Plumbers, pest controllers and surveyors must look under houses, where crawling is slow, dirty and sometimes dangerous. They need a radio-driven four-wheel inspection robot with a tilting zoom camera. One person carries it to the hatch and drives it in the dark over soil, rubble and plastic sheet. It sends back and records what it sees. The handset exists already.

It runs from the 18 V, 2 Ah slide-on tool pack that users own, changed without tools. The pack is 75 × 114 mm and about 40 mm high, with rails 48 mm wide on a 40 mm neck. It takes two 0.8 mm blades 28 mm apart and has no cut-off of its own. Pipes drip from above, but the robot stays out of standing water.

We plan 100 robots a year. We are a small robot maker with an assembly bench. Contract shops around us cast, mould, forge, machine, print, extrude and form metals and plastics, and build electronics.

| Need | Target or limit |
|---|---|
| Access opening | 400 mm wide, 240 mm high |
| Turn round between walls | 600 mm apart |
| Stones passed over | 50 mm high |
| Mass with pack | 7.5 kg at most |
| Payload on top | 2.3 kg |
| Steady climb, loaded | 20° |
| Speed | 0.5 m/s |
| Run time at 18 W average | 2 h |
| Camera view | 15° down to 65° up |
| Picture | full HD, 10x zoom |
| Flat drop onto the wheels, loaded | 100 mm |
| Force on the top when rolled over | 195 N |
| Jerk when carried by hand | 195 N |
| Radio, clear sight | 100 m |
| Stop after signal loss | within 1 s |
| Parts and labour | 1,500 dollars |

# The design

## What the crawl space asks of the wheels

At the limits the robot weighs (7.5 + 2.3) × 9.81 = 96 N, or 24 N a wheel. On 20° it needs 96 × (sin 20° + 0.05 × cos 20°) = 37 N. On a 159 mm tyre, shared by four wheels, that is 37 × 0.0795 / 4 = 0.74 N m each.

In a 100 mm drop I assume that the tyre squashes 16 mm. The peak is then 2 × 24 × 116 / 16 = 348 N a wheel.

The tyre also sets the ground clearance. The axle is 79.5 high. Below it come 16 of gearbox radius, 4 of room and a 2.5 floor, which leaves 57. A 130 mm tyre would leave 42.5 and fail.

## Layout

| Choice | Taken | Rejected, and why |
|---|---|---|
| Steering | speed difference between the sides | Front wheels steered 30° put the turning centre 209 / tan 30° = 362 mm from the robot's middle. The outer wheel then needs a circle of over 1 m. |
| Drive | one gearmotor a wheel | One motor a side needs 1.5 N m steadily, and a chain running in grit. |
| Wheel support | own axle and bearings | On the 6 mm gearbox shaft the tyre overhangs 42.5. The drop gives 348 × 42.5 / 21.2 = 698 MPa. |
| Battery | on top, slid on from behind | The box is 41.5 high inside. Pack and dock together need more, and each change would open the lid. |
| Tilt servo | hangs under the camera and tilts with it | Fixed outside the bracket, its 37 mm depth starts 27 from the middle and ends at 64, 10 outside the hoop that should guard it. |

The motors lie across the box in two opposed pairs. Each is 76 long with its tabs, so 204 − 2 × 76 = 52 mm stays free for wires. Both circuit boards fit between the pairs.

## Wheels that come off with one screw

The bought gearmotor gives 0.8 N m at its rated 70 rpm, which is 0.58 m/s, and 2 N m at its peak. Turning on a floor with 0.7 friction takes about 0.7 × 24 × 104.5 / 144.5 × 0.0795 = 0.97 N m. That is above the rating, so turns must be short.

The steel axle runs in two 6800 bearings 19.3 apart. The outer one lies 16.7 from the tyre's middle and takes 348 × 36 / 19.3 = 649 N in the drop, against a static rating of about 840 N. The motor's shaft floats in a D socket in the axle and passes torque only.

An 8 mm hexagon drives the hub, and one M5 end screw holds it. The four rim bolts stay untouched when a wheel comes off.

## A camera that survives a roll

The camera tilts from −20° to +75°; turning the robot replaces a pan axis. The tilting unit weighs about 0.25 kg, and its centre of mass lies less than 40 mm from the axis. It needs at most 0.25 × 9.81 × 0.04 = 0.10 N m, and the servo gives 0.35 N m rated. A flanged ball bearing carries the other side.

The housing's farthest corner swings to 134 + 67 = 201 mm above the floor. The two hoops beside it reach 205.5. A 195 N point load on one hoop gives 195 × 86 / 4 / 21.2 = 198 MPa. Type 304 rod yields at about 215 MPa annealed, and higher as bright drawn.

The handle is bent from 8 mm rod of the same steel. A slip would drop 6.7 kg on a foot, so a gloved hand needs room: the legs stand 130 apart and the bar 45 clear of the deck, still within the tyres' length. Legs 80 apart and a bar 22 clear would be too tight. The bar sees 195 × 130 / 4 / 50.3 = 126 MPa at most; in 6 mm rod it would see 299 and could bend. The tapped legs see 195 × 30 / 2 / 47.1 = 62 MPa.

## Power, water and moving leads

The pack has no cut-off, so below 15 V the drive board puts the motor bridges to sleep and disconnects the other loads. A 10 A fuse in the dock's rear wall covers the 8.3 A peak and is changed from outside. The rocker switch behind it cuts everything.

The dock slopes 10°, so water in its slot runs forward to a gutter and out at the sides. It also roofs the deck's only cable hole. The deck overhangs the box all round, and four belly holes drain what still gets in. Both antennas stand up out of the metal box.

Four leads leave the camera unit in one sleeve, through a guide under the cradle. They cross to the dock in a free 78 mm loop, and nothing slides. I estimate the tightest bend at R17, nearly eight diameters of the thickest lead.

## Making 100 a year without moulds

The cost aim rules out dedicated moulds and press tools. Sheet, turned and printed pieces need only programs and jigs, and one spinning mandrel serves all 800 rim halves.

| Pieces | Material | Process and what it asks |
|---|---|---|
| Chassis channel, end plates | aluminium 5052-H32, 2.5 | laser, brake, weld, powder coat; motor seats cut after welding, so they line up; these and the press-in holes are masked from the powder |
| Deck | ABS, 5 | rout, countersink |
| Tilt bracket, cradle | aluminium 5052-H32, 2 | laser, two bends each, anodise |
| Bearing covers | aluminium 5052-H32, 2 | laser, anodise |
| Bearing housings, hubs | aluminium 6061-T6 | turn; the hub's hexagon is broached |
| Hoop rails | aluminium 6061-T6 | mill; the rear socket is a slot for the bent hoop's scatter |
| Axles | steel 42CrMo4 | turn, mill; the cutter runs past both ends of the D flat |
| Rims | steel DC01, 1.2 | spin; the shape must open toward its rim |
| Hoops, handle | stainless 304, 6 rod for the hoops and 8 for the handle | bend |
| Ferrules, pivot pin | stainless 303 | turn |
| Nut plates | stainless 304, 3 | laser, tap |
| Dock, camera housing, lid, lead guide | PA12 | powder printing; drains and pockets need no tool access |
| Block gasket | foam, 2 | laser |
| Boards | FR4 | etch, solder, lacquer |

Motors, servo, camera, lamps, radios, tyres, tubes, terminal block and fuse holder are bought.

## Assembly and service

1. Weld and coat the box, then press in nuts and standoffs. Fit handle, drives, switch, boards and radios.
2. Build the camera unit on its cradle. Mount it, the dock and the rails on the loose deck.
3. Plug in the leads while the deck stands on edge, then close it with six screws.
4. Fit wheels and hoops, and slide the battery in.

The leads have service loops, so the deck tips up again with its plugs in.

## Check against the brief

| Target | Verdict |
|---|---|
| Opening 400 × 240 | met: 348 over the tyres' moulding whiskers, 206 high |
| Turn within 600 | met: √(368² + 348²) = 507 |
| Stones 50 | met: 57 |
| Mass 7.5 kg | 6.7 kg expected; to be weighed |
| Payload 2.3 kg | met for strength: the deck sees about 12 MPa under 195 N on a rail, and 21 if the payload sits there in the drop, with 2 × 23 × 116 / 16 = 334 N; ABS yields at about 40 |
| Climb 20° | 0.74 of 0.8 N m, not yet shown: the rolling drag of 0.05 is assumed, and above 0.08 it takes stronger motors; grip and load sharing to be tested |
| Speed 0.5 m/s | met at 18 V: 0.58; at the 15 V cut-off level ground takes only 96 × 0.05 × 0.0795 / 4 = 0.10 N m a wheel, and if the motors turn 82 rpm unloaded at 18 V, they give 82 × 15 / 18 − 12 × 0.10 / 0.8 = 67 rpm, or 0.56; to be tested; a loaded 20° climb at 15 V is slower, about 0.47 |
| Run time 2 h | 18 × 2 / 18 = 2.0 h, no reserve; any charge left at the 15 V cut-off means a miss, and the buyer must then be asked for a larger pack; to be tested |
| View −15° to 65° | −20° to 75° as drawn, but the lid passes the battery by less than 2 mm, and the tolerances in that gap are to be worked out; the lead loop's life is to be tested |
| Full HD, 10x zoom | met in the recording by the bought camera; whether the video transmitter carries full HD live isn't shown, and its format must be matched to the handset; the two 1.5 W lamps are to be tested in the dark |
| Tool pack, changed without tools | drawn for 48 mm rails, a 40 mm neck and blades 28 apart, with a hand latch; slide fit to be tested on a bought pack |
| Drop 100 mm | bearings at 649 of 840 N; to be tested |
| Rolled over, 195 N | 198 of 215 MPa in a hoop, a thin margin; the battery's heel stands above the tyres and also lands; to be tested |
| Carried, 195 N | 126 of 215 MPa; to be tested |
| Radio 100 m, stop in 1 s, drips | to be tested; on a slope the stop is missed, for want of the brakes below |
| 1,500 dollars | not costed, so open until parts and labour are priced; served by mould-free pieces, bought motors without encoders |

Weak spots, all still open:

- A straight sideways blow of 195 N on a hoop gives 195 × 78 / 2 / 21.2 = 359 MPa and may bend it. The hoops need 8 mm rod, which would see 151, and rails to suit.
- Landing on one wheel overloads its bearing; a stronger one must be found.
- With all four motors at their 12 W rating and 8 W for camera, lamps and video, the pack lasts 36 / 56 h, about 40 minutes; such work needs a spare pack.
- A long turn on grippy concrete draws about 0.8 A a motor, and the resettable fuses hold 0.75 A. They must give way to ones that bear the turn yet still guard a stalled motor.
- Beside the rails the deck has only 45 mm of free width, so a payload must be narrow or strapped on; the buyer must give its size.
- The deck has no gasket and needs one against drips, there is no emergency stop, and no brake holds the robot on a slope. It could roll onto someone, so a safe stop is missed: before release it needs brakes that hold it, loaded, on 20° when power or signal fails, within the 18 W average, and a stop button within reach from above. Four brakes must share the 52 mm gaps between the motors, at the rear with the switch as well; their fit and cost are still to be worked out. The button must cut the brakes' power along with the motors', so that the brakes close; cutting the motors' alone would let the robot roll. It must break up to 8.3 A, and the brakes' current on top. Its circuit and its place, clear of payload and leads, are to be worked out with the brakes. The model that follows has neither brakes nor button.

design.py (build123d, millimetres) builds the pieces and their assembly, and ends with product, the parts list, where each made piece names the folder of its shop programs. Its other words: bodies: what moves as one, the first standing still; joins: how the copies of a body hold; joints: a tree, each at 0 in the pose drawn; rolls: how it runs on the floor; cables: drawn only; order: each copy with the way it comes from, and how far; show: about six seconds of the product at work; along: threaded on before the wire is fixed; in_place: wound, tied or threaded where it sits; carries: the load of its use; yearly: how many are made in a year; spec: the ratings, loads, sizes and flows of such a product; drives: what moves each axis; tools: tool points with their payload. Part 1 of 3:

FILE: design.py
"""Four-wheel crawl space inspection robot with a tilting zoom camera. It looks along -y; +x is its left side."""

from math import cos, radians, sin, tan

from build123d import *


SIDES = (1, -1)
UP = (Align.CENTER, Align.CENTER, Align.MIN)
DOWN = (Align.CENTER, Align.CENTER, Align.MAX)
CLEAR = {3: 3.4, 4: 4.5, 6: 6.6}  # clearance holes
PRINTED = {2: 2.6, 3: 3.6}  # the coarse series, for sintered nylon
PITCH = {2: 0.4, 3: 0.5, 4: 0.7, 5: 0.8, 6: 1, 9: 0.75, 12: 1, 16: 1.5}
LEAD_IN = 0.4
FLIP = Rot(180, 0, 0)

# Wheels
TYRE_D, TYRE_W, WHEELBASE, TRACK = 159, 53, 209, 289
AXLE_Z = TYRE_D / 2
TREAD_PITCHES, TREAD_DEPTH, SHOULDER_R, SHOULDER_Z = 24, 2, 72.5, 23.5
SEAM_W, SEAM_H = 0.8, 0.3  # the mould's seam round the crown
WHISKER_D, WHISKER_Z = 1.3, 29.5
WHEELS = {"front left": (1, -1, -23), "front right": (-1, -1, 19), "rear left": (1, 1, 112), "rear right": (-1, 1, 45)}  # side, end, angle of the valve
RIM_T, RIM_SEAT_R, RIM_BEND, RIM_DEPTH, RIM_FLANGE_R, RIM_LIP_BEND, RIM_LIP_ANGLE, RIM_LIP = 1.2, 38, 3, 16, 42, 3, 50, 2  # 3 inch bead seat
RIM_BORE, BOLT_CIRCLE, BOLTS = 16, 53, 4
VALVE_Z, VALVE_D, VALVE_HOLE, VALVE_CAP_D, VALVE_CAP_L = 8, 7.7, 8.6, 10, 9  # Schrader 8V1 to ISO 4570; the hole is 8.4 once coated
VALVE_KNEE, VALVE_TIP = 27, (4, -13, 24)  # swung out between two nuts, 12 from the nearer one's axis: a socket and a pump's chuck go on

# Chassis
BELLY_Z, DECK_Z, DECK_T, DECK_W, DECK_L, DECK_CORNER = 57, 106, 5, 212, 260, 2
BOX_W, BOX_L, WALL = 209, 258, 2.5
BOX_TOP = DECK_Z - DECK_T
BOX_H, CHANNEL_L = BOX_TOP - BELLY_Z, BOX_L - 2 * WALL
FLANGE_W = 19
DECK_SCREW_X, DECK_SCREW_YS, DECK_SINK = 95, (-77, 0, 77), 9
DECK_SCREWS = [(s * DECK_SCREW_X, y) for s in SIDES for y in DECK_SCREW_YS]
CLINCH_HOLE, STANDOFF_HOLE, STANDOFF_L = 5.4, 4.2, 10
SWITCH_Z, SWITCH_W, SWITCH_H = 76, 19.8, 13.1  # 19 x 13 rocker cut-out for a coated panel of 2 to 3
GROMMET_AT, GROMMET_HOLE, GROMMET_RIM, GROMMET_LIP = (-14, 58), 19, 2, 1.5  # under the dock's roof, aside of the terminals and of every socket; each plug passes the hole
DRAIN_D, DRAINS = 3, [(a * 90, b * 121) for a in SIDES for b in SIDES]

# Wheel drive, along the axle from the middle of the tyre outward
WALL_OUT = (BOX_W - TRACK) / 2
WALL_IN = WALL_OUT - WALL
GEARBOX_D, GEARBOX_L, MOTOR_D, MOTOR_L, MOTOR_PILOT, MOTOR_CIRCLE = 32, 34, 28, 38, 16, 26  # 32 mm planetary gearmotor face
PILOT_L, PILOT_PLAY, SHAFT_D, SHAFT_FLAT, SHAFT_L, FLAT_L, SHAFT_PLAY, TERMINAL_GAP, TERMINAL_L = 2, 0.02, 6, 5.5, 20, 12, 0.02, 18, 4
WHEEL_BEARING = (10, 19, 5)  # 6800 with rubber seals, two for each wheel
HOUSING_D, HOUSING_L, HOUSING_FLOOR, SPIGOT_D, SPIGOT_L, COVER_T, COVER_BORE = 32, 26, 1.5, 20, 2.3, 2, 17
BEARING_GRIP, BEARING_PLAY, SPIGOT_PLAY, END_FLOAT = 0.01, 0.01, 0.05, 0.2  # the ring that turns is tight, the ring that stands slides
HUB_D, HUB_T, HUB_BOSS, HUB_SHOULDER, HUB_GAP, HUB_FILLET = 66, 4, 16, 12.5, 0.5, 4
HUB_PILOT_L, HUB_PILOT_PLAY, HUB_BORE_L = 3.5, 0.3, 5
AXLE_HEX, AXLE_PLAY, HEX_PLAY, AXLE_SHORT, AXLE_THREAD = 8, 0.03, 0.05, 0.3, 16.5
DRIVE_PLAY, DRIVE_MOUTH, DRIVE_MOUTH_L, DRIVE_L, DRIVE_PILOT, DRIVE_PILOT_L = 0.06, 7.3, 5.5, 12, 4.8, 19  # the milled D socket; the motor's shaft enters 10.5 and has 1.5 of end room
DRIVE_CUTTER, DRIVE_RUN_OUT = 4, 1.5  # the cutter runs on to both ends of the flat, and so clears the shaft's corners
END_WASHER = (5.3, 15, 2)  # DIN 7349, thick enough to span the hub's hexagon
END_GAP = 0.7  # the axle ends this far inside the hub, clear of the run-out under the end screw's head
COVER_Z = WALL_OUT + HOUSING_L
AXLE_FOOT, HUB_END, HUB_TIP = WALL_OUT + HOUSING_FLOOR, COVER_Z - END_FLOAT, HUB_PILOT_L - RIM_T
BEARING_ZS = (AXLE_FOOT, HUB_END - WHEEL_BEARING[2])
HEX_FOOT, AXLE_TIP = HUB_END + HUB_BORE_L - AXLE_SHORT, HUB_TIP - END_GAP

# Roll cage and handle
ROD_D = 6
HOOP_X, HOOP_Y, HOOP_SPAN, HOOP_TOP, HOOP_CORNER, HOOP_BEND = 51, -52.5, 86, 202.5, 16, 9
RAIL_W, RAIL_L, RAIL_H, RAIL_CORNER, RAIL_EDGE = 20, 115, 18, 6, 0.8
RAIL_RELIEF, COLLAR_D, RIB_W, RIB_L, RIB_X = 0.7, 10, 3, 60, 4
SOCKET_D, SOCKET_DEPTH, RAIL_SCREW_Y, RAIL_THREAD, RAIL_DRILL = 6.1, 15, 24, 12, 14
SOCKET_SLOT = 7.5  # the rear socket is this long, and takes up the scatter of the bent hoop's span
CLAMP_Z, CLAMP_SCREW_L, CLAMP_KNURLS = 9, 14, 24
CLAMP_SINK = 6.5  # the countersink keeps the rail's thread clear of the run-out under the screw's head
HANDLE_D, HANDLE_X, HANDLE_TOP, HANDLE_REACH, HANDLE_BEND = 8, 65, 108, 50, 12  # room for a gloved hand, within the tyres' length
HANDLE_Z, HANDLE_LEG, HANDLE_THREAD, HANDLE_DRILL = 78, 18, 8, 9.5
FERRULE_D, FERRULE_BORE, FERRULE_L, FERRULE_FLOOR = 14, 8.1, 10, 2

# Tilt unit; the cradle's sizes are x across, u backward and w upward from the tilt axis
TILT_Y, TILT_Z, TILT_POSE, TILT_LOW, TILT_HIGH = -47, 134, 10, -20, 75
TILT_MID = (TILT_LOW + TILT_HIGH) / 2
SHEET = 2
BRACKET_W, BRACKET_FRONT, BRACKET_REAR, CHEEK_H, CHEEK_KNEE, CHEEK_FRONT_CUT, CHEEK_REAR_CUT = 54, -34, 27, 43, 29, 13, 10
CHEEK_X = BRACKET_W / 2 - SHEET
RELIEF_X, RELIEF_Y, RELIEF_Z = 4, 10, 8  # floor and right cheek are cut back where the leads swing
BOLT_X, BOLT_Y = 10, 18
BRACKET_SCREWS = [(-BOLT_X, -BOLT_Y), (BOLT_X, -BOLT_Y), (BOLT_X, BOLT_Y)]
HORN_HOLE, HORN_R = 8, 11
HORN_SCREWS = [(s * HORN_R * cos(radians(TILT_MID)), -s * HORN_R * sin(radians(TILT_MID))) for s in SIDES]
PLATE_W, PLATE_FRONT, PLATE_REAR, NOSE_HALF = 12, -49, 21, 16
FORK_X, FORK_FRONT, TAB_X, TAB_FRONT, TAB_BOTTOM = -10, -38, 20.5, -30, -11
TAB_REAR, TAB_ROUND, FORK_ROUND, CORNER_X = 9, 5, 8, 10.5
GUIDE_AT, GUIDE_YAW, GUIDE_SCREW, GUIDE_PLAY = (6, 18, 5), 45, (-1, 14), 0.3  # the collar aims the leads backward and to the right
GUIDE_T, GUIDE_WEB, COLLAR_WALL, COLLAR_FRONT, COLLAR_REAR, COLLAR_FLARE, COLLAR_SLIT = 2, 3, 1.5, -2.5, 4, 0.5, 2.6
SLEEVE_D, STRAP_W, STRAP_T, LEAD_RUN, CABLE_NOTCH, LAMP_LEAD_X = 5.2, 2.5, 1, 9.3, 4, 12.5
HEAD_LEADS = {"camera": (2.2, 1.1, 0), "servo": (1.5, -0.4, -1.4), "left lamp": (1.4, -0.4, 1.4), "right lamp": (1.4, -1.5, 0)}  # diameter, and place right of and above the bundle's middle
CAMERA_SCREW_US = (-22, 2)
CAMERA_THREADS = [*((0, u) for u in CAMERA_SCREW_US), GUIDE_SCREW]
SERVO_FRONT, SERVO_REAR, SERVO_W, SERVO_BASE, SERVO_TOP, EAR_T, EAR_L, SERVO_PLAY = -30, 10, 20, 17.5, -19.5, 2.5, 7, 0.3  # standard 40 x 20 servo
SERVO_EARS, SERVO_HOLE_GAP = (SERVO_FRONT - 4, SERVO_REAR + 4), 10  # holes 48 x 10
SERVO_HOLES = [(u, s * SERVO_HOLE_GAP / 2) for u in SERVO_EARS for s in SIDES]
NUT_PLATE_L, NUT_PLATE_W, NUT_PLATE_T, NUT_PLATE_CORNER = 17, 7, 3, 2
PIVOT_BEARING, PIVOT_FLANGE_D, PIVOT_FLANGE_T = (4, 8, 3), 9.2, 0.6  # MF84
PIVOT_D, PIVOT_T, PIVOT_SHOULDER, PIVOT_STEP, PIVOT_PIN_L = 28, 3, 5, 0.3, 3.2  # the bearing floats 0.6 off the shoulder
LAMP_X, LAMP_W, LAMP_FRONT, LAMP_D, LAMP_HEAD, LAMP_STEM, LAMP_L, LED_D = 22, 20, -52, 13.5, 4, 10, 16, 8
CLIP_X, CLIP_U, CLIP_W, CLIP_T = 10.5, -44, 8, 1
CAM_HALF, CAM_FRONT, CAM_REAR, CAM_TOP, CAM_NOSE_HALF, CAM_CHAMFER, CAM_EDGE = 22, -38, 21, 56.5, 15, 10, 2.5
CAM_BOTTOM = PLATE_W + SHEET
CAM_WALL, CAM_FRONT_WALL, CAM_PLAY, LID_T, SWING_ROOM = 2, 4, 0.3, 2, 1.5
MODULE_HALF, MODULE_NOSE_HALF, MODULE_STEP, MODULE_REAR = 19, 13, -25, 19
LENS_W, LENS_D, LENS_PROUD, GLASS_D = 35.5, 27, 2.5, 19
FACE_SCREWS, FACE_SINK_D, FACE_SINK_H, FACE_SINK_ROUND, FACE_SINK_TOP, FACE_SINK = [(6, 51.5), (0, 18.5)], 6.5, 4.8, 3, 54, 2.2
LID_SCREWS, CARD_W, CARD_WINDOW, CAP_RIM, CAP_T = [(s * 14, 28) for s in SIDES], 42, 18, 1.5, 1
CAP_GRIP = 0.4  # on each side; the printed window squeezes the cap's free skirt by this

# Battery and dock; s runs backward along the slide, h upward from the seam of the battery's shells
BATTERY_Y, BATTERY_Z, BATTERY_SLOPE = 18, 139, 10
BATTERY_W, BATTERY_L, BATTERY_H, BATTERY_CORNER, BATTERY_LID = 75, 114, 21, 8, 8
SLIDE_FRONT, SLIDE_NECK, SLIDE_W, SLIDE_LIP, SLIDE_BOTTOM, SLIDE_PLAY = 30, 40, 48, -12, -16, 0.3  # after the slide of a 20 V tool battery, to be set from the bought pack
CATCH_S, CATCH_L, CATCH_W, CATCH_H, OVERTRAVEL = 68, 6, 18, 2.3, 0.6
SLIDE_END = SLIDE_FRONT - OVERTRAVEL  # the dock's stop, where the catch has room to drop
FLARE, FLARE_L = 2, 5  # lead-in of the dock's slot
BLADE_X, BLADE_T, BLADE_L, BLADE_H, BLADE_TIP, BLADE_BEVEL, SLOT_FLARE = 14, 0.8, 16, 7, 1.5, 0.25, 0.8
BLOCK_W, BLOCK_L, BLOCK_H, BLOCK_PLAY, BLOCK_SINK, BLOCK_WAY = 38, 14, 7.8, 0.2, 2.3, (9, 5)  # terminal block, and the way for its two leads
BLOCK_S, BLOCK_FLOOR, BLOCK_SCREW_X, INSERT_D, INSERT_L = SLIDE_END - BLOCK_L / 2, SLIDE_BOTTOM - SLIDE_PLAY, 13.5, 4, 5
GASKET_SIZE, GASKET_WINDOW, GASKET_CORNER, GASKET_T, GASKET_GAP, BLOCK_BOSS = (17, 12), (10, 6), 1, 2, 1.4, 8  # the block stops on two bosses, with the foam squeezed by 30%
DOCK_W, DOCK_FRONT, DOCK_REAR, DOCK_NOSE, DOCK_WALL, DOCK_SHOULDER = 64, 18, 102, 22, 3, 7
GUTTER_REAR, GUTTER_RIDGE, GUTTER_SILL, GUTTER_HALF, SCUPPER_H = 60, 17.5, 15, 29, 7  # across the slot behind the block; it falls to both finger recesses
CHANNEL_X, CHANNEL_W, CHANNEL_FRONT, CHANNEL_ZS = 18, 4.5, 35, (17, 16)  # from the pocket's two low corners back to the gutter
TRAY_FRONT, TRAY_Z, WEEP_W, WEEP_H = 32, 12.5, 4, 1  # underside of pocket and gutter, and a groove under the foot that lets the hollow drain
FOOT_W, FOOT_FRONT, FOOT_REAR, FOOT_T = 70, -2, 114, 3
DOCK_SCREWS = [(s * 17, y) for s in SIDES for y in (6, 108)]
WINDOW_Y, WINDOW_L, WINDOW_H, DOCK_RIB_YS, DOCK_RIB_LEAN = 65, 20, 18, (85, 93), 18
SEAL_HOLE, SEAL_Z, SEAL_BARB, SEAL_ANGLE, SEAL_BOSS, SPREAD = 14, 12, 0.6, 35, 20, 1.5  # in the right corner of the dock's nose; the leads fan out into their bores
PACK_LEAD_D, PACK_BORES, BUNDLE_BORE, BUNDLE_TWIST = 2.2, {"red": (2.5, 6), "black": (4.5, 2.5)}, (-2.5, -2.5), -10  # places in the deck's grommet
FUSE_D, FUSE_L, FUSE_Z, FUSE_PROUD = 5.2, 20, 12, 6  # 5 x 20 to IEC 60127, in the dock's rear wall
HOLDER_D, HOLDER_FLAT, HOLDER_PLAY, HOLDER_THREAD, HOLDER_BODY, HOLDER_L, HOLDER_FLANGE = 12, 5.3, 0.2, 12, 10, 24, (15.5, 2)
HOLDER_TABS, HOLDER_TAB_L, HOLDER_NUT, FUSE_CAP, FUSE_CAP_THREAD = {"in": 0, "out": -4}, 5, (15, 3), (14, 8), (9, 6)
ANTENNA_X, ANTENNA_Y, ANTENNA_D, ANTENNA_TOP, GLAND_HOLE = 51, 65, 8, 163, 16.2
ANTENNA_BOTTOM, STUB_TOP = 92, 144  # the receiver's stub stands on the right, below the battery's top

# Boards and radios
BOARD_T, BOARD_Z, BOARD_CORNER, BOARD_HOLE, BOARD_INSET = 1.6, BELLY_Z + STANDOFF_L, 3, 3.2, 5
DRIVE_Y, DRIVE_SIZE, POWER_Y, POWER_SIZE = 37, (96, 72), TILT_Y, (96, 56)
SERIES = {"PH": (2, 3.9, 4.5, 6, 8), "XH": (2.5, 4.9, 5.75, 7, 9.8), "VH": (3.96, 3.9, 8.5, 10.9, 16.5)}  # JST: pitch, length beyond the pins, depth, height, mated height
PIN_ROWS = {"PH": (0.55, 0.75), "XH": (0.525, 1), "VH": (0.55, 1.7)}  # offset from the header's middle, hole
PLUG_GRIP = 0.04
DRIVE_SOCKETS = {"J1": ("VH", 2, 0, 0), "J2": ("VH", 2, 0, 28), "J3": ("XH", 2, 18, -30), "J4": ("XH", 2, -18, -30), "J5": ("XH", 2, 18, 30),
                 "J6": ("XH", 2, -18, 30), "J7": ("XH", 3, -39, 0), "J8": ("XH", 5, 0, -30)}
POWER_SOCKETS = {"J1": ("XH", 5, 0, 22), "J2": ("XH", 3, 0, -21), "J3": ("XH", 2, 13, -21), "J4": ("XH", 2, -13, -21), "J5": ("PH", 4, 0, 2), "J6": ("XH", 4, 30, 22)}
RECEIVER_AT, RECEIVER_SIZE, RECEIVER_SOCKET, RECEIVER_JACK = (-68, 27), (22, 36, 10), -11, 12
SENDER_AT, SENDER_SIZE, SENDER_SOCKET, SENDER_JACK = (70, 25), (26, 40, 9), -13, 14
JACK_D, JACK_H = 5, 4
FLOOR_Z = BELLY_Z + WALL
TIE_X, TIE_YS, TIE_DROP, TIE_BORE, TIE_PAD = -60, (-5, 42), 5.5, 6.8, 13


def board_holes(size):
    return [(a * (size[0] / 2 - BOARD_INSET), b * (size[1] / 2 - BOARD_INSET)) for a in SIDES for b in SIDES]


def round_about(diameter, count, start=45):
    return [(diameter / 2 * cos(radians(start + k * 360 / count)), diameter / 2 * sin(radians(start + k * 360 / count))) for k in range(count)]


def mirrored(half):
    """A whole outline from its half on +x."""
    return [*half, *((-x, y) for x, y in reversed(half) if x)]


def turned(points):
    """The half section of a round piece, (radius, z), ready to revolve about z."""
    with BuildSketch(Plane.XZ) as section:
        Polygon(*points, align=None)
    return section.sketch


def rod_along(corners, bend, diameter):
    with BuildPart() as rod:
        with BuildLine() as path:
            FilletPolyline(*corners, radius=bend)
        with BuildSketch(Plane(path.line @ 0, z_dir=path.line % 0)):
            Circle(diameter / 2)
        sweep(path=path.line)
    return rod.part


STANDOFFS = [(x, y + at) for at, size in ((DRIVE_Y, DRIVE_SIZE), (POWER_Y, POWER_SIZE)) for x, y in board_holes(size)]
MOTOR_SCREWS, WHEEL_BOLTS = round_about(MOTOR_CIRCLE, 4), round_about(BOLT_CIRCLE, BOLTS)
AXLE_YS = [s * WHEELBASE / 2 for s in SIDES]
TILT = Location((0, TILT_Y, TILT_Z), (-TILT_POSE, 0, 0))
SLIDE = Location((0, BATTERY_Y, BATTERY_Z), (BATTERY_SLOPE, 0, 0))
GUIDE = Location(GUIDE_AT, (0, 0, GUIDE_YAW))  # on the cradle; here and at the seal, y runs along the leads
SEAL = Location((DOCK_NOSE - DOCK_W / 2, DOCK_FRONT + DOCK_NOSE, DECK_Z + SEAL_Z), (0, 0, -SEAL_ANGLE)) * Pos(0, -DOCK_NOSE, 0)
HOLDER = Location((0, DOCK_REAR, DECK_Z + FUSE_Z), (-90, 0, 0))
CABLE_X, CABLE_U, _ = (GUIDE * Pos(HEAD_LEADS["camera"][1], -LEAD_RUN, 0)).position  # where the camera's lead comes down


# ---------------------------------------------------------------- chassis

def make_chassis_channel():
    """Belly and side walls with inward flanges for the deck; z = 0 is the belly."""
    with BuildPart() as channel:
        with BuildSketch(Plane.XZ):
            with Locations((0, BOX_H / 2)):
                RectangleRounded(BOX_W, BOX_H, 2 * WALL)
                RectangleRounded(BOX_W - 2 * WALL, BOX_H - 2 * WALL, WALL, mode=Mode.SUBTRACT)
            with Locations((0, BOX_H)):
                Rectangle(BOX_W - 2 * FLANGE_W, 4 * WALL, mode=Mode.SUBTRACT)
        extrude(amount=CHANNEL_L / 2, both=True)
        with BuildSketch(Plane.YZ):  # motor seats
            with Locations(*((y, AXLE_Z - BELLY_Z) for y in AXLE_YS)):
                Circle(SPIGOT_D / 2)
                with Locations(*MOTOR_SCREWS):
                    Circle(CLEAR[3] / 2)
        extrude(amount=BOX_W, both=True, mode=Mode.SUBTRACT)
        with Locations(*((x, y, BOX_H) for x, y in DECK_SCREWS)):
            Hole(CLINCH_HOLE / 2, 2 * WALL)
        with Locations(*((x, y, WALL) for x, y in STANDOFFS)):
            Hole(STANDOFF_HOLE / 2, 2 * WALL)
        with Locations(*((x, y, WALL) for x, y in DRAINS)):
            Hole(DRAIN_D / 2, 2 * WALL)
    return channel.part


def make_front_plate():
    with BuildPart() as plate:
        with BuildSketch() as outline:
            Rectangle(BOX_W, BOX_H, align=(Align.CENTER, Align.MIN))
            fillet(outline.vertices().group_by(Axis.Y)[0], 2 * WALL)
        extrude(amount=WALL)
    return plate.part


def make_rear_plate():
    with BuildPart() as plate:
        add(make_front_plate())
        with BuildSketch():  # switch and handle
            with Locations((0, SWITCH_Z - BELLY_Z)):
                Rectangle(SWITCH_W, SWITCH_H)
            with Locations(*((s * HANDLE_X, HANDLE_Z - BELLY_Z) for s in SIDES)):
                Circle(CLEAR[4] / 2)
        extrude(amount=WALL, mode=Mode.SUBTRACT)
    return plate.part


RAIL_SCREWS = [(s * HOOP_X, HOOP_Y + e * RAIL_SCREW_Y) for s in SIDES for e in SIDES]
DECK_BOLTS = [(x, y + TILT_Y) for x, y in BRACKET_SCREWS] + DOCK_SCREWS
GLANDS = [(s * ANTENNA_X, ANTENNA_Y) for s in SIDES]
DECK_HOLES = [*((at, CLEAR[4]) for at in RAIL_SCREWS), *((at, CLEAR[3]) for at in DECK_BOLTS), (GROMMET_AT, GROMMET_HOLE), *((at, GLAND_HOLE) for at in GLANDS)]


def make_deck():
    """The lid, of ABS sheet, which overhangs the box all round and sheds drips; its pebbled face is drawn smooth."""
    with BuildPart() as deck:
        with BuildSketch():
            RectangleRounded(DECK_W, DECK_L, DECK_CORNER)
            for at, diameter in DECK_HOLES:
                with Locations(at):
                    Circle(diameter / 2, mode=Mode.SUBTRACT)
        extrude(amount=DECK_T)
        with Locations(*((x, y, DECK_T) for x, y in DECK_SCREWS)):
            CounterSinkHole(CLEAR[4] / 2, DECK_SINK / 2, counter_sink_angle=90)
    return deck.part


HANDLE_HALF = [(HANDLE_X, FERRULE_FLOOR, 0), (HANDLE_X, HANDLE_LEG, 0), (HANDLE_X, HANDLE_REACH, HANDLE_TOP - HANDLE_Z)]
HANDLE_PATH = [*HANDLE_HALF, *((-x, y, z) for x, y, z in reversed(HANDLE_HALF))]


def make_handle():
    with BuildPart() as handle:
        add(rod_along(HANDLE_PATH, HANDLE_BEND, HANDLE_D))
        with Locations(Plane.XZ.offset(-FERRULE_FLOOR)), Locations(*((s * HANDLE_X, 0) for s in SIDES)):  # M4
            Cylinder(2, HANDLE_THREAD, align=DOWN, mode=Mode.SUBTRACT)
            Cylinder((4 - PITCH[4]) / 2, HANDLE_DRILL, align=DOWN, mode=Mode.SUBTRACT)
    return handle.part


def make_handle_ferrule():
    """A cup that spreads the bending of the handle's leg over the rear plate."""
    hole, socket, r, c = CLEAR[4] / 2, FERRULE_BORE / 2, FERRULE_D / 2, LEAD_IN
    with BuildPart() as ferrule:
        revolve(turned([(hole, 0), (r, 0), (r, FERRULE_L - 2 * c), (r - 2 * c, FERRULE_L), (socket + c, FERRULE_L), (socket, FERRULE_L - c),
                        (socket, FERRULE_FLOOR), (hole, FERRULE_FLOOR)]), Axis.Z)
    return ferrule.part


# ---------------------------------------------------------------- roll cage

HOOP_FOOT = DECK_Z + RAIL_H - SOCKET_DEPTH
HOOP_H = HOOP_TOP - HOOP_FOOT
HOOP_PATH = [(0, y, z) for y, z in mirrored([(HOOP_SPAN / 2, 0), (HOOP_SPAN / 2, HOOP_H - HOOP_CORNER), (HOOP_SPAN / 2 - HOOP_CORNER, HOOP_H)])]


def make_roll_hoop():
    with BuildPart() as hoop:
        add(rod_along(HOOP_PATH, HOOP_BEND, ROD_D))
        chamfer(hoop.faces().sort_by(Axis.Z)[:2].edges(), LEAD_IN)
    return hoop.part


def make_hoop_rail():
    """The round front socket locates the hoop; the rear one holds it sideways only."""
    rear, front = [(0, s * HOOP_SPAN / 2) for s in SIDES]
    with BuildPart() as rail:
        with BuildSketch():
            RectangleRounded(RAIL_W, RAIL_L, RAIL_CORNER)
        extrude(amount=RAIL_H)
        chamfer(rail.edges().group_by(Axis.Z)[-1], RAIL_EDGE)
        with BuildSketch(Plane.XY.offset(RAIL_H)):
            with Locations(front, rear):
                Circle(COLLAR_D / 2)
            with Locations(*((s * RIB_X, 0) for s in SIDES)):
                SlotOverall(RIB_L, RIB_W, rotation=90)
        extrude(amount=RAIL_RELIEF)
        with BuildSketch(Plane.XY.offset(RAIL_H - SOCKET_DEPTH)):
            with Locations(front):
                Circle(SOCKET_D / 2)
            with Locations(rear):
                SlotOverall(SOCKET_SLOT, SOCKET_D, rotation=90)
        extrude(amount=SOCKET_DEPTH + RAIL_RELIEF, mode=Mode.SUBTRACT)
        chamfer(rail.edges(Select.LAST).group_by(Axis.Z)[-1], LEAD_IN)
        with Locations(*((0, s * RAIL_SCREW_Y) for s in SIDES)):  # M4 from below
            Cylinder(2, RAIL_THREAD, align=UP, mode=Mode.SUBTRACT)
            Cylinder((4 - PITCH[4]) / 2, RAIL_DRILL, align=UP, mode=Mode.SUBTRACT)
        with Locations(Plane.XZ.offset(RAIL_L / 2)), Locations((0, CLAMP_Z)):  # M5 for the screw that locks the hoop
            CounterSinkHole(2.5, CLAMP_SINK / 2, (RAIL_L - HOOP_SPAN) / 2, counter_sink_angle=90)
    return rail.part


# ---------------------------------------------------------------- wheel drive

def make_bearing_housing():
    """One bore for both wheel bearings and, in line with it, the seat of the motor's pilot; z = 0 lies on the wall."""
    spigot, pilot, seat, c = (SPIGOT_D - SPIGOT_PLAY) / 2, MOTOR_PILOT / 2, (WHEEL_BEARING[1] + BEARING_PLAY) / 2, LEAD_IN
    with BuildPart() as housing:
        revolve(turned([(pilot, c - SPIGOT_L), (pilot + c, -SPIGOT_L), (spigot - c, -SPIGOT_L), (spigot, c - SPIGOT_L), (spigot, 0), (HOUSING_D / 2, 0),
                        (HOUSING_D / 2, HOUSING_L - c), (HOUSING_D / 2 - c, HOUSING_L), (seat + c, HOUSING_L), (seat, HOUSING_L - c), (seat, HOUSING_FLOOR),
                        (pilot, HOUSING_FLOOR)]), Axis.Z)
        with Locations(*MOTOR_SCREWS):
            Hole(CLEAR[3] / 2)
    return housing.part


def make_bearing_cover():
    """Shuts the bearings and their axle in, and takes the wheel's outward pull."""
    with BuildPart() as cover:
        with BuildSketch():
            Circle(HOUSING_D / 2)
            Circle(COVER_BORE / 2, mode=Mode.SUBTRACT)
            with Locations(*MOTOR_SCREWS):
                Circle(CLEAR[3] / 2, mode=Mode.SUBTRACT)
        extrude(amount=COVER_T)
    return cover.part


JOURNAL, AXLE_PILOT, HUB_PILOT = WHEEL_BEARING[0] + BEARING_GRIP, WHEEL_BEARING[0] - AXLE_PLAY, RIM_BORE - HUB_PILOT_PLAY
HUB_BACK, DRIVE_FOOT = -RIM_T - HUB_T, AXLE_FOOT + DRIVE_MOUTH_L
DRIVE_R, DRIVE_FLAT = (SHAFT_D + DRIVE_PLAY) / 2, SHAFT_FLAT - (SHAFT_D - DRIVE_PLAY) / 2


def make_axle():
    """Runs in both bearings. The motor's shaft floats in its milled and greased D socket and gives only torque; its hexagon drives the hub."""
    journal, pilot, shoulder, c = JOURNAL / 2, AXLE_PILOT / 2, HUB_SHOULDER / 2, LEAD_IN
    inner, outer = BEARING_ZS[0] + WHEEL_BEARING[2], BEARING_ZS[1]
    cone = lambda wide, narrow: (wide - narrow) / 2 / tan(radians(59))  # a drill's point
    core, floor = 5 - PITCH[5], AXLE_FOOT + DRIVE_PILOT_L
    with BuildPart() as axle:
        revolve(turned([(DRIVE_MOUTH / 2 + c, AXLE_FOOT), (journal - c, AXLE_FOOT), (journal, AXLE_FOOT + c), (journal, inner), (shoulder, inner), (shoulder, outer),
                        (journal, outer), (journal, HUB_END - c), (pilot, HUB_END), (pilot, AXLE_TIP - 3 * c), (pilot - 3 * c, AXLE_TIP),
                        (2.5, AXLE_TIP), (2.5, AXLE_TIP - AXLE_THREAD), (core / 2, AXLE_TIP - AXLE_THREAD), (core / 2, floor + cone(DRIVE_PILOT, core)), (DRIVE_PILOT / 2, floor),
                        (DRIVE_PILOT / 2, DRIVE_FOOT + cone(DRIVE_MOUTH, DRIVE_PILOT)), (DRIVE_MOUTH / 2, DRIVE_FOOT), (DRIVE_MOUTH / 2, AXLE_FOOT + c)]), Axis.Z)
        with BuildSketch(Plane.XY.offset(HEX_FOOT)):
            Circle(shoulder)
            RegularPolygon((AXLE_HEX - HEX_PLAY) / 2, 6, major_radius=False, mode=Mode.SUBTRACT)
        extrude(amount=AXLE_TIP - HEX_FOOT, mode=Mode.SUBTRACT)
        with BuildSketch(Plane.XY.offset(DRIVE_FOOT)):
            Circle(DRIVE_R)
            with Locations((DRIVE_FLAT - DRIVE_CUTTER / 2, 0)):
                Rectangle(DRIVE_MOUTH, DRIVE_MOUTH, align=(Align.MIN, Align.CENTER), mode=Mode.SUBTRACT)
                SlotCenterToCenter(2 * DRIVE_RUN_OUT, DRIVE_CUTTER, rotation=90)
        extrude(amount=DRIVE_L, mode=Mode.SUBTRACT)
    return axle.part


def make_hub():
    """Sits on the axle's pilot and hexagon, and the end screw clamps it to the outer bearing: the wheel comes off whole, its rim bolts untouched."""
    bore, c = WHEEL_BEARING[0] / 2, LEAD_IN
    with BuildPart() as hub:
        revolve(turned([(bore + c, HUB_END), (HUB_SHOULDER / 2, HUB_END), (HUB_SHOULDER / 2, HUB_END + HUB_GAP), (HUB_BOSS / 2, HUB_END + HUB_GAP),
                        (HUB_BOSS / 2, HUB_BACK), (HUB_D / 2 - c, HUB_BACK), (HUB_D / 2, HUB_BACK + c), (HUB_D / 2, -RIM_T - c), (HUB_D / 2 - c, -RIM_T),
                        (HUB_PILOT / 2, -RIM_T), (HUB_PILOT / 2, HUB_TIP - c), (HUB_PILOT / 2 - c, HUB_TIP), (0, HUB_TIP), (0, HUB_END + HUB_BORE_L),
                        (bore, HUB_END + HUB_BORE_L), (bore, HUB_END + c)]), Axis.Z)
        fillet(hub.edges().filter_by(GeomType.CIRCLE).filter_by(lambda e: abs(e.radius - HUB_BOSS / 2) < 0.01).sort_by(Axis.Z)[-1], HUB_FILLET)
        with Locations(*WHEEL_BOLTS):
            Hole(CLEAR[6] / 2)
        with BuildSketch(Plane.XY.offset(HUB_END)):
            RegularPolygon(AXLE_HEX / 2, 6, major_radius=False)
        extrude(amount=HUB_TIP - HUB_END, mode=Mode.SUBTRACT)
    return hub.part


def rim_line(lift):
    """The rim's section at lift above the face that lies on the mandrel: lines as two points, arcs as three."""
    dish, flare, lip = RIM_BEND + lift, RIM_BEND + RIM_T - lift, RIM_LIP_BEND + lift
    on = lambda centre, r, *angles: [(centre[0] + r * cos(radians(a)), centre[1] + r * sin(radians(a))) for a in angles]
    a = on((RIM_SEAT_R - RIM_T - RIM_BEND, RIM_T + RIM_BEND), dish, -90, -45, 0)
    b = on((RIM_SEAT_R + RIM_BEND, RIM_DEPTH - RIM_BEND), flare, 180, 135, 90)
    c = on((RIM_FLANGE_R, RIM_DEPTH + RIM_T + RIM_LIP_BEND), lip, -90, RIM_LIP_ANGLE / 2 - 90, RIM_LIP_ANGLE - 90)
    return [[(RIM_BORE / 2, RIM_T - lift), a[0]], a, [a[2], b[0]], b, [b[2], c[0]], c, [c[2], *on(c[2], RIM_LIP, RIM_LIP_ANGLE)]]


def make_inner_rim():
    faces = rim_line(0), rim_line(RIM_T)
    with BuildPart() as rim:
        with BuildSketch(Plane.XZ):
            with BuildLine():
                for points in (*faces[0], *faces[1], [f[0][0] for f in faces], [f[-1][-1] for f in faces]):
                    (Line if len(points) == 2 else ThreePointArc)(*points)
            make_face()
        revolve(axis=Axis.Z)
        with Locations(*WHEEL_BOLTS):
            Hole(CLEAR[6] / 2)
    return rim.part


def make_outer_rim():
    with BuildPart() as rim:
        add(make_inner_rim())
        with Locations(Location((0, 0, VALVE_Z), (0, 90, 0))):
            Cylinder(VALVE_HOLE / 2, RIM_FLANGE_R, align=UP, mode=Mode.SUBTRACT)
    return rim.part


def tube_room(wall=0):
    """Section of the room between the tyre and the bead seat, less a wall."""
    foot, half, crown = RIM_SEAT_R + wall, 11.5 - wall, AXLE_Z - 6 - wall
    waist, shoulder = (46, half + 1), (68 - wall, 18.5 - wall)
    with BuildSketch(Plane.XZ) as room:
        with BuildLine():
            Line((foot, -half), (foot, half))
            for s in SIDES:
                Line((foot, s * half), (waist[0], s * waist[1]))
                ThreePointArc((waist[0], s * waist[1]), (58, s * (21 - wall)), (shoulder[0], s * shoulder[1]))
            ThreePointArc((shoulder[0], -shoulder[1]), (crown, 0), shoulder)
        make_face()
    return room.sketch


def make_tyre():
    """6 x 2 inch pneumatic tyre: two rows of diamond blocks between zigzag bars, the mould's seam and the whiskers of its vents; the blocks' fine hatching is left off."""
    half, bead = TYRE_W / 2, RIM_DEPTH - RIM_BEND
    with BuildPart() as grooves:
        with BuildSketch(Plane((AXLE_Z + 1, 0, 0), x_dir=(0, 0, 1), z_dir=(1, 0, 0))):
            Polygon((28, -0.8), (28, 1.2), (17.5, 1.2), (12, 7.5), (7, 7.5), (1.5, 1.2), (0, 1.2), (0, -0.8), (1, -0.8), (8.7, -8.5), (10.3, -8.5), (18, -0.8), align=None)
            Polygon((3, 0), (9.5, -6.5), (16, 0), (11, 5.7), (8, 5.7), align=None, mode=Mode.SUBTRACT)
            mirror(about=Plane.YZ)
        extrude(amount=-20)
        with BuildSketch(Plane.XZ):
            with BuildLine():
                floor = ThreePointArc((SHOULDER_R - 5, -29), (AXLE_Z - TREAD_DEPTH, 0), (SHOULDER_R - 5, 29))
                Polyline(floor @ 1, (AXLE_Z + 5, 29), (AXLE_Z + 5, -29), floor @ 0)
            make_face()
        revolve(axis=Axis.Z, mode=Mode.INTERSECT)
    with BuildPart() as whiskers:
        for s in SIDES:
            for root, tip in (((74.5, 9.5, s * 14), (78, 11, s * (WHISKER_Z - 0.2))), ((69.5, -4.5, s * 21), (73.5, -3, s * (WHISKER_Z - 0.3))),  # tread, shoulder
                              ((57, 0, s * 24), (48, 3, s * (WHISKER_Z - 0.6)))):  # sidewall
                way = Vector(tip) - Vector(root)
                with Locations(Plane(root, z_dir=way)):
                    Cylinder(WHISKER_D / 2, way.length, align=UP)
    with BuildPart() as tyre:
        with BuildSketch(Plane.XZ):
            with BuildLine():
                ThreePointArc((SHOULDER_R, -SHOULDER_Z), (AXLE_Z - SEAM_H, 0), (SHOULDER_R, SHOULDER_Z))
                Line((RIM_SEAT_R, -bead), (RIM_SEAT_R, bead))
                for s in SIDES:
                    Polyline((SHOULDER_R, s * SHOULDER_Z), (65.5, s * (half - 0.7)), (65, s * half), (63.5, s * half), (63, s * (half - 0.7)))
                    ThreePointArc((63, s * (half - 0.7)), (56, s * (half - 1.5)), (50, s * (half - 5)))
                    Polyline((50, s * (half - 5)), (48.5, s * (half - 5)), (47, s * (RIM_DEPTH + 2.5)), (RIM_FLANGE_R + 2, s * RIM_DEPTH), (RIM_SEAT_R + RIM_BEND, s * RIM_DEPTH))
                    RadiusArc((RIM_SEAT_R + RIM_BEND, s * RIM_DEPTH), (RIM_SEAT_R, s * bead), -s * RIM_BEND)
            make_face()
            with Locations((AXLE_Z, 0)):
                Rectangle(TREAD_DEPTH, SEAM_W, align=(Align.MAX, Align.CENTER))
        revolve(axis=Axis.Z)
        revolve(tube_room(), Axis.Z, mode=Mode.SUBTRACT)
        with PolarLocations(0, TREAD_PITCHES, 7.5):
            add(grooves.part, mode=Mode.SUBTRACT)
            add(whiskers.part)
    return tyre.part


def make_inner_tube():
    """With its bent Schrader valve and cap."""
    root, knee, tip = Vector(RIM_SEAT_R + 0.6, 0, VALVE_Z), Vector(VALVE_KNEE, 0, VALVE_Z), Vector(VALVE_TIP)
    with BuildPart() as tube:
        revolve(tube_room(), Axis.Z)
        add(rod_along([root, knee, tip], 6, VALVE_D))
        revolve(tube_room(1.2), Axis.Z, mode=Mode.SUBTRACT)
        with BuildSketch(Plane(tip, z_dir=tip - knee)):
            Circle(VALVE_CAP_D / 2)
            with PolarLocations(VALVE_CAP_D / 2 + 0.2, 16):
                Circle(0.5, mode=Mode.SUBTRACT)
        extrude(amount=-VALVE_CAP_L)
    return tube.part


MOTOR_BACK = -GEARBOX_L - MOTOR_L


def make_gearmotor():
    """Gearbox, motor can and brush cap; z = 0 is the mounting face, and the wide tab on +x is plus."""
    pilot = (MOTOR_PILOT - PILOT_PLAY) / 2
    with BuildPart() as motor:
        revolve(turned([(SHAFT_D / 2 + 0.02, PILOT_L), (pilot - 0.3, PILOT_L), (pilot, PILOT_L - 0.3), (pilot, 0), (GEARBOX_D / 2, 0), (GEARBOX_D / 2, -GEARBOX_L), (MOTOR_D / 2, -GEARBOX_L),
                        (MOTOR_D / 2, MOTOR_BACK + 1), (MOTOR_D / 2 - 1, MOTOR_BACK), (5, MOTOR_BACK), (5, MOTOR_BACK - 3), (0, MOTOR_BACK - 3), (0, -14),
                        (6.05, -14), (6.05, -10), (SHAFT_D / 2 + 0.02, -10)]), Axis.Z)
        with Locations(*MOTOR_SCREWS):
            Cylinder(1.5, 6, align=DOWN, mode=Mode.SUBTRACT)
        for s, width in zip(SIDES, (4.8, 2.8)):
            with Locations((s * TERMINAL_GAP / 2, 0, MOTOR_BACK)):
                Box(0.8, width, TERMINAL_L, align=DOWN)
    return motor.part


def make_output_shaft():
    """With the last planet carrier."""
    r = (SHAFT_D - SHAFT_PLAY) / 2
    with BuildPart() as shaft:
        revolve(turned([(0, -13.95), (6, -13.95), (6, -10.05), (r, -10.05), (r, SHAFT_L - LEAD_IN), (r - LEAD_IN, SHAFT_L), (0, SHAFT_L)]), Axis.Z)
        with Locations((SHAFT_FLAT - SHAFT_D / 2, 0, SHAFT_L)):
            Box(2, SHAFT_D, FLAT_L, align=(Align.MIN, Align.CENTER, Align.MAX), mode=Mode.SUBTRACT)
    return shaft.part


# ---------------------------------------------------------------- tilt unit

CHEEK_OUTLINE = [(BRACKET_FRONT, CHEEK_KNEE), (BRACKET_FRONT + CHEEK_FRONT_CUT, CHEEK_H), (BRACKET_REAR - CHEEK_REAR_CUT, CHEEK_H), (BRACKET_REAR, CHEEK_KNEE)]
CHEEK_HEELS = {1: [(BRACKET_REAR, -1)], -1: [(RELIEF_Y, RELIEF_Z), (RELIEF_Y, -1)]}


def make_tilt_bracket():
    """The origin lies on the deck under the tilt axis."""
    with BuildPart() as halves:
        for s in SIDES:
            with BuildSketch(Plane.YZ.offset(RELIEF_X)) as cheek:
                Polygon(*reversed([(BRACKET_FRONT, -1), *CHEEK_OUTLINE, *CHEEK_HEELS[s]]), align=None)
                fillet(cheek.vertices().filter_by_position(Axis.Y, 1, CHEEK_H + 1), SHEET)
                with Locations((0, TILT_Z - DECK_Z)), Locations(*HORN_SCREWS):
                    Circle(CLEAR[3] / 2, mode=Mode.SUBTRACT)
            extrude(amount=s * BRACKET_W)
    with BuildPart() as bracket:
        with BuildSketch(Plane.XZ):
            RectangleRounded(BRACKET_W, 2 * CHEEK_H, 2 * SHEET, align=(Align.CENTER, Align.MIN))
            with Locations((0, SHEET)):
                RectangleRounded(2 * CHEEK_X, 2 * CHEEK_H, SHEET, align=(Align.CENTER, Align.MIN), mode=Mode.SUBTRACT)
        extrude(amount=BRACKET_W, both=True)
        add(halves.part, mode=Mode.INTERSECT)
        fillet(bracket.edges().filter_by(Axis.Z).filter_by_position(Axis.X, RELIEF_X - 1, RELIEF_X + 1), SHEET)
        with BuildSketch(Plane.YZ):  # way to the horn's screw
            with Locations((0, TILT_Z - DECK_Z)):
                Circle(HORN_HOLE / 2)
        extrude(amount=-BRACKET_W, mode=Mode.SUBTRACT)
        with Locations(*BRACKET_SCREWS):
            Hole(CLEAR[3] / 2, 2 * SHEET)
    return bracket.part


FORK_ROOT = FORK_X + 2 * SHEET + 1  # where the cuts beside the fork's legs end
CRADLE_HOLES = [*((s * CLIP_X, CLIP_U) for s in SIDES), *((0, u) for u in CAMERA_SCREW_US)]


def make_cradle():
    """A plate for camera and lamps, with a fork for the servo and a tab for the pivot bearing bent down from it."""
    high = CAM_BOTTOM - TAB_BOTTOM
    with BuildPart() as cradle:
        with BuildSketch(Plane.XZ.offset(-PLATE_REAR)):
            with Locations(((FORK_X + TAB_X) / 2, CAM_BOTTOM)):
                RectangleRounded(TAB_X - FORK_X, 2 * high, 2 * SHEET, align=(Align.CENTER, Align.MAX))
            with Locations(((FORK_X + TAB_X) / 2, PLATE_W)):
                RectangleRounded(TAB_X - FORK_X - 2 * SHEET, 2 * high, SHEET, align=(Align.CENTER, Align.MAX), mode=Mode.SUBTRACT)
            with Locations((0, TAB_BOTTOM)):
                Rectangle(BRACKET_W, 2 * high, align=(Align.CENTER, Align.MAX), mode=Mode.SUBTRACT)
        extrude(amount=PLATE_REAR - FORK_FRONT)
        with BuildSketch():
            with Locations((FORK_ROOT, (SERVO_FRONT + SERVO_REAR) / 2)):
                Rectangle(BRACKET_W, SERVO_REAR - SERVO_FRONT + 2 * SERVO_PLAY, align=(Align.MAX, Align.CENTER))
            with Locations((NOSE_HALF, TAB_FRONT)):
                Rectangle(BRACKET_W, BRACKET_W, align=(Align.MIN, Align.MAX))
            with Locations((CORNER_X, TAB_REAR)):
                RectangleRounded(BRACKET_W, BRACKET_W, SHEET, align=(Align.MIN, Align.MIN))
        extrude(amount=high, both=True, mode=Mode.SUBTRACT)
        for rear, radius in ((PLATE_REAR, FORK_ROUND), (TAB_REAR, TAB_ROUND)):
            fillet(cradle.edges().filter_by(Axis.X).group_by(Axis.Z)[0].filter_by_position(Axis.Y, rear - 1, rear + 1), radius)
        with BuildSketch(Plane.XY.offset(PLATE_W)) as nose:
            Polygon((-NOSE_HALF, PLATE_FRONT), (NOSE_HALF, PLATE_FRONT), (NOSE_HALF, FORK_FRONT), (FORK_ROOT, FORK_FRONT), (FORK_ROOT, FORK_FRONT - SHEET), (-NOSE_HALF, FORK_FRONT - SHEET), align=None)
            fillet(nose.vertices().group_by(Axis.Y)[0], SHEET)
        extrude(amount=SHEET)
        with Locations(*((x, u, CAM_BOTTOM) for x, u in (*CRADLE_HOLES, GUIDE_SCREW))):
            Hole(CLEAR[3] / 2, SHEET)
        with BuildSketch(Plane.YZ):
            with Locations(*SERVO_HOLES):
                Circle(CLEAR[3] / 2)
        extrude(amount=FORK_X, mode=Mode.SUBTRACT)
        with BuildSketch(Plane.YZ):  # bearing seat
            Circle((PIVOT_BEARING[1] - BEARING_GRIP) / 2)
        extrude(amount=TAB_X, mode=Mode.SUBTRACT)
    return cradle.part


COLLAR_R = SLEEVE_D / 2 + COLLAR_WALL

def make_lead_guide():
    """A slit collar with a bell mouth, which the head tie draws shut on the sleeved leads; one screw holds its pad under the cradle, and a lip over the plate's edge clocks it."""
    bore, front, inner, lip = SLEEVE_D / 2, SERVO_REAR + GUIDE_PLAY, FORK_ROOT + GUIDE_PLAY, PLATE_REAR + GUIDE_PLAY
    with BuildPart() as guide:
        with BuildSketch(Plane.YZ.offset(inner)) as side:
            Polygon((front, PLATE_W), (front, PLATE_W - GUIDE_T), (PLATE_REAR + LID_T, PLATE_W - GUIDE_T), (PLATE_REAR + LID_T, CAM_BOTTOM - GUIDE_PLAY),
                    (lip, CAM_BOTTOM - GUIDE_PLAY), (lip, PLATE_W), align=None)
            fillet(side.vertices().group_by(Axis.X)[-1].sort_by(Axis.Y)[0], GUIDE_T)
        extrude(amount=CORNER_X - inner)
        with Locations(GUIDE * Pos(0, COLLAR_FRONT, 0)):
            Box(BRACKET_W, BRACKET_W, BRACKET_W, align=(Align.CENTER, Align.MAX, Align.CENTER), mode=Mode.SUBTRACT)
            Box(GUIDE_WEB, COLLAR_REAR - COLLAR_FRONT, PLATE_W - GUIDE_AT[2] - GUIDE_T / 2, align=(Align.CENTER, Align.MIN, Align.MIN))
        along = GUIDE * Rot(-90, 0, 0)
        with Locations(along):
            add(make_ring(2 * COLLAR_R, (2 * (COLLAR_R + STRAP_T + GUIDE_PLAY), -STRAP_W / 2 - GUIDE_PLAY, STRAP_W / 2 + GUIDE_PLAY)), mode=Mode.SUBTRACT)
            add(make_ring(SLEEVE_D, (2 * COLLAR_R, COLLAR_FRONT, COLLAR_REAR)))
        with BuildSketch(Plane(GUIDE)):
            with BuildLine():
                Polyline((bore + COLLAR_FLARE, COLLAR_REAR), (0, COLLAR_REAR), (0, COLLAR_FRONT), (bore + LEAD_IN, COLLAR_FRONT), (bore, COLLAR_FRONT + LEAD_IN), (bore, 0))
                TangentArc((bore, 0), (bore + COLLAR_FLARE, COLLAR_REAR), tangent=(0, 1))
            make_face()
        revolve(axis=Axis(along), mode=Mode.SUBTRACT)
        with Locations(GUIDE):
            Box(COLLAR_SLIT, 3 * COLLAR_REAR, 2 * COLLAR_R, align=DOWN, mode=Mode.SUBTRACT)
        with Locations((*GUIDE_SCREW, PLATE_W)):
            Hole(PRINTED[3] / 2, GUIDE_T)
    return guide.part


def make_head_tie():
    """Round the guide's collar, with its head below; y runs along the leads."""
    with BuildPart() as tie:
        with BuildSketch(Plane.XZ):
            Circle(COLLAR_R + STRAP_T)
            Circle(COLLAR_R, mode=Mode.SUBTRACT)
        extrude(amount=STRAP_W / 2, both=True)
        with Locations((0, 0, -COLLAR_R)):
            Box(4.5, 4.5, 3.5, align=DOWN)
    return tie.part


def make_nut_plate():
    """Two M3 threads behind a leg of the fork, where the servo's case leaves no room for a spanner."""
    with BuildPart() as plate:
        with BuildSketch():
            RectangleRounded(NUT_PLATE_L, NUT_PLATE_W, NUT_PLATE_CORNER)
        extrude(amount=NUT_PLATE_T)
        with GridLocations(SERVO_HOLE_GAP, 1, 2, 1):
            Hole(1.5)
    return plate.part


def make_pivot_pin():
    """z = 0 lies on the inside of the left cheek."""
    pin, step, c = (PIVOT_BEARING[0] - BEARING_PLAY) / 2, PIVOT_T + PIVOT_STEP, LEAD_IN
    with BuildPart() as pivot:
        revolve(turned([(0, 0), (PIVOT_D / 2, 0), (PIVOT_D / 2, PIVOT_T - c), (PIVOT_D / 2 - c, PIVOT_T), (PIVOT_SHOULDER / 2, PIVOT_T), (PIVOT_SHOULDER / 2, step),
                        (pin, step), (pin, step + PIVOT_PIN_L - c), (pin - c, step + PIVOT_PIN_L), (0, step + PIVOT_PIN_L)]), Axis.Z)
        with Locations(*((s * HORN_R, 0) for s in SIDES)):
            Hole(1.5)
    return pivot.part


def make_servo():
    with BuildPart() as servo:
        with BuildSketch(Plane.YZ.offset(SERVO_TOP)):
            with Locations(((SERVO_FRONT + SERVO_REAR) / 2, 0)):
                RectangleRounded(SERVO_REAR - SERVO_FRONT, SERVO_W, 1)
        extrude(amount=SERVO_BASE - SERVO_TOP)
        with BuildSketch(Plane.YZ.offset(FORK_X)):
            with Locations(((SERVO_FRONT + SERVO_REAR) / 2, 0)):
                RectangleRounded(SERVO_REAR - SERVO_FRONT + 2 * EAR_L, SERVO_W - 2, 1)
            with Locations(*SERVO_HOLES):
                Circle(CLEAR[3] / 2, mode=Mode.SUBTRACT)
        extrude(amount=-EAR_T)
        with Locations(Location((SERVO_TOP, 0, 0), (0, -90, 0))):
            Cylinder(6, 1, align=UP)
        revolve(Rot(0, -90, 0) * turned([(0, 10), (5.05, 10), (5.05, 13), (3.03, 13), (3.03, -SERVO_TOP + 1), (0, -SERVO_TOP + 1)]), Axis.X, mode=Mode.SUBTRACT)
    return servo.part


SPLINE_FOOT, SPLINE_END = 1.2 - SERVO_TOP, CHEEK_X - 1.2


def spline():
    """The servo's 25-tooth spline."""
    with BuildPart() as teeth:
        with BuildSketch(Plane.XY.offset(SPLINE_FOOT)):
            Polygon(*(p for pair in zip(round_about(6, 25, 0), round_about(5.4, 25, 180 / 25)) for p in pair), align=None)
        extrude(amount=SPLINE_END - SPLINE_FOOT)
    return teeth.part


def make_servo_output():
    """Output gear and shaft; z = 0 is the middle of the robot."""
    with BuildPart() as output:
        revolve(turned([(0, 10.05), (5, 10.05), (5, 12.95), (3, 12.95), (3, SPLINE_FOOT), (0, SPLINE_FOOT)]), Axis.Z)
        add(spline())
        with Locations((0, 0, SPLINE_END)):
            Cylinder(1.5, 7, align=DOWN, mode=Mode.SUBTRACT)
    return output.part


def make_servo_horn():
    """Two arms with M3 threads."""
    with BuildPart() as horn:
        with BuildSketch(Plane.XY.offset(CHEEK_X)):
            SlotOverall(PIVOT_D, 10)
            with Locations(*((s * HORN_R, 0) for s in SIDES)):
                Circle(1.5, mode=Mode.SUBTRACT)
        extrude(amount=-PIVOT_T)
        with Locations((0, 0, SPLINE_FOOT)):
            Cylinder(4.5, CHEEK_X - SPLINE_FOOT, align=UP)
        Hole(1.6)
        add(spline(), mode=Mode.SUBTRACT)
    return horn.part


MODULE_FRONT, MODULE_BOTTOM, MODULE_TOP = CAM_FRONT + CAM_FRONT_WALL, CAM_BOTTOM + CAM_WALL, CAM_TOP - CAM_WALL - CAM_PLAY


def module_plan(play, rear):
    return mirrored([(MODULE_NOSE_HALF + play, MODULE_FRONT), (MODULE_HALF + play, MODULE_STEP - play), (MODULE_HALF + play, rear)])


def camera_section():
    with BuildSketch() as section:
        Polygon(*mirrored([(CAM_HALF, CAM_BOTTOM), (CAM_HALF, CAM_TOP)]), align=None)
        fillet(section.vertices().group_by(Axis.Y)[-1], CAM_EDGE)
    return section.sketch


def make_camera_housing():
    with BuildPart() as housing:
        with BuildSketch(Plane.XY.offset(CAM_BOTTOM)) as plan:
            Polygon(*mirrored([(CAM_NOSE_HALF, CAM_FRONT), (CAM_HALF, CAM_FRONT + CAM_CHAMFER), (CAM_HALF, CAM_REAR)]), align=None)
            fillet(plan.vertices().filter_by_position(Axis.Y, CAM_FRONT - 1, 0), CAM_EDGE + 2)
        extrude(amount=CAM_TOP - CAM_BOTTOM)
        fillet(housing.edges().group_by(Axis.Z)[-1].filter_by_position(Axis.Y, CAM_FRONT - 1, CAM_REAR - 1), CAM_EDGE)
        with BuildSketch(Plane.XY.offset(MODULE_BOTTOM)):  # room for the camera
            Polygon(*module_plan(CAM_PLAY, CAM_REAR + 1), align=None)
        extrude(amount=MODULE_TOP + CAM_PLAY - MODULE_BOTTOM, mode=Mode.SUBTRACT)
        face = Plane.XZ.offset(-CAM_FRONT)
        with Locations(face):
            with Locations((0, LENS_W)):
                Hole(LENS_D / 2 + CAM_PLAY, CAM_FRONT_WALL)
            with Locations(*FACE_SCREWS):
                Hole(PRINTED[2] / 2, CAM_FRONT_WALL)
        with BuildSketch(face) as pocket:  # the upper screw's pocket, square above and round below
            with Locations((FACE_SCREWS[0][0], FACE_SINK_TOP)):
                Rectangle(FACE_SINK_D, FACE_SINK_H, align=(Align.CENTER, Align.MAX))
            fillet(pocket.vertices().group_by(Axis.Y)[0], FACE_SINK_ROUND)
        extrude(amount=-FACE_SINK, mode=Mode.SUBTRACT)
        with Locations(*((x, u, MODULE_BOTTOM) for x, u in CAMERA_THREADS)):
            Hole(PRINTED[3] / 2, CAM_WALL)
        with BuildSketch(Plane.XY.offset(CAM_BOTTOM)):  # open to the back, so that the camera slides in with its lead
            with Locations((CABLE_X, CABLE_U)):
                SlotCenterPoint((0, CAM_REAR - CABLE_U), (0, 0), CABLE_NOTCH)
        extrude(amount=CAM_WALL, mode=Mode.SUBTRACT)
        with BuildSketch(Plane.YZ.offset(CAM_HALF)):  # room for the pivot's flange
            Circle(PIVOT_D / 2 + SWING_ROOM)
        extrude(amount=-SWING_ROOM, mode=Mode.SUBTRACT)
    return housing.part


def make_camera_lid():
    """Closes the housing's back and the slot behind the camera's lead; a fingertip reaches the microSD card through its window."""
    with BuildPart() as lid:
        extrude(Plane.XZ.offset(-CAM_REAR) * camera_section(), amount=-LID_T)
        chamfer(lid.edges().group_by(Axis.Y)[-1].filter_by_position(Axis.Z, CAM_BOTTOM + 1, CAM_TOP + 1), SWING_ROOM)  # swings past the battery
        with BuildSketch(Plane.XZ.offset(-CAM_REAR)):
            with Locations((0, (MODULE_BOTTOM + MODULE_TOP + CAM_PLAY) / 2)):
                RectangleRounded(2 * MODULE_HALF, MODULE_TOP - MODULE_BOTTOM - CAM_PLAY, 2)
        extrude(amount=CAM_REAR - MODULE_REAR)
        with Locations((CABLE_X, CAM_REAR, CAM_BOTTOM)):
            Box(CABLE_NOTCH - 2 * CAM_PLAY, CAM_REAR - CABLE_U - 2, CAM_WALL - CAM_PLAY, align=(Align.CENTER, Align.MAX, Align.MIN))
        with BuildSketch(Plane.XZ):
            with Locations(*LID_SCREWS):
                Circle(PRINTED[2] / 2)
            with Locations((0, CARD_W)):
                Circle(CARD_WINDOW / 2)
        extrude(amount=-CAM_REAR - LID_T, mode=Mode.SUBTRACT)
    return lid.part


def make_card_cap():
    """A hollow rubber plug with a tab to pull it by; z = 0 lies on the lid."""
    r, skirt, c, depth = CARD_WINDOW / 2, CARD_WINDOW / 2 + CAP_GRIP, CAP_GRIP + LEAD_IN, CAM_REAR + LID_T - MODULE_REAR - 0.5
    with BuildPart() as cap:
        revolve(turned([(0, 0), (r - 1.5, 0), (r - 1.5, -depth), (skirt - c, -depth), (skirt, c - depth), (skirt, 0), (r + CAP_RIM, 0), (r + CAP_RIM, CAP_T), (0, CAP_T)]), Axis.Z)
        with Locations((r, 0, CAP_T)):
            Box(8, 6, CAP_T / 2, align=(Align.MIN, Align.CENTER, Align.MAX))
    return cap.part


LENS_U = CAM_FRONT - LENS_PROUD


def make_camera():
    """Zoom block with recorder; its lens ring stands through the housing."""
    with BuildPart() as camera:
        with BuildSketch(Plane.XY.offset(MODULE_BOTTOM)):
            Polygon(*module_plan(0, MODULE_REAR), align=None)
        extrude(amount=MODULE_TOP - MODULE_BOTTOM)
        with Locations(Location((0, LENS_U, LENS_W), (90, 0, 0))):
            Cylinder(LENS_D / 2, MODULE_FRONT - LENS_U, align=DOWN)
            chamfer(camera.edges().sort_by(Axis.Y)[0], 0.8)
            CounterBoreHole(GLASS_D / 2, LENS_D / 2 - 2, 1, 4)
            Hole(GLASS_D / 2 + 1, 2)
        with Locations(Plane.XZ.offset(-MODULE_FRONT)), Locations(*FACE_SCREWS):
            Cylinder(1, 6, align=DOWN, mode=Mode.SUBTRACT)
        with Locations(Plane.XZ.offset(-MODULE_REAR)):
            with Locations(*LID_SCREWS):
                Cylinder(1, 6, align=UP, mode=Mode.SUBTRACT)
            with Locations((0, CARD_W)):
                Box(11, 1 - PLUG_GRIP, 12, align=UP, mode=Mode.SUBTRACT)
        with Locations(*((x, u, MODULE_BOTTOM) for x, u in CAMERA_THREADS)):
            Cylinder(1.5, 6, align=UP, mode=Mode.SUBTRACT)
    return camera.part
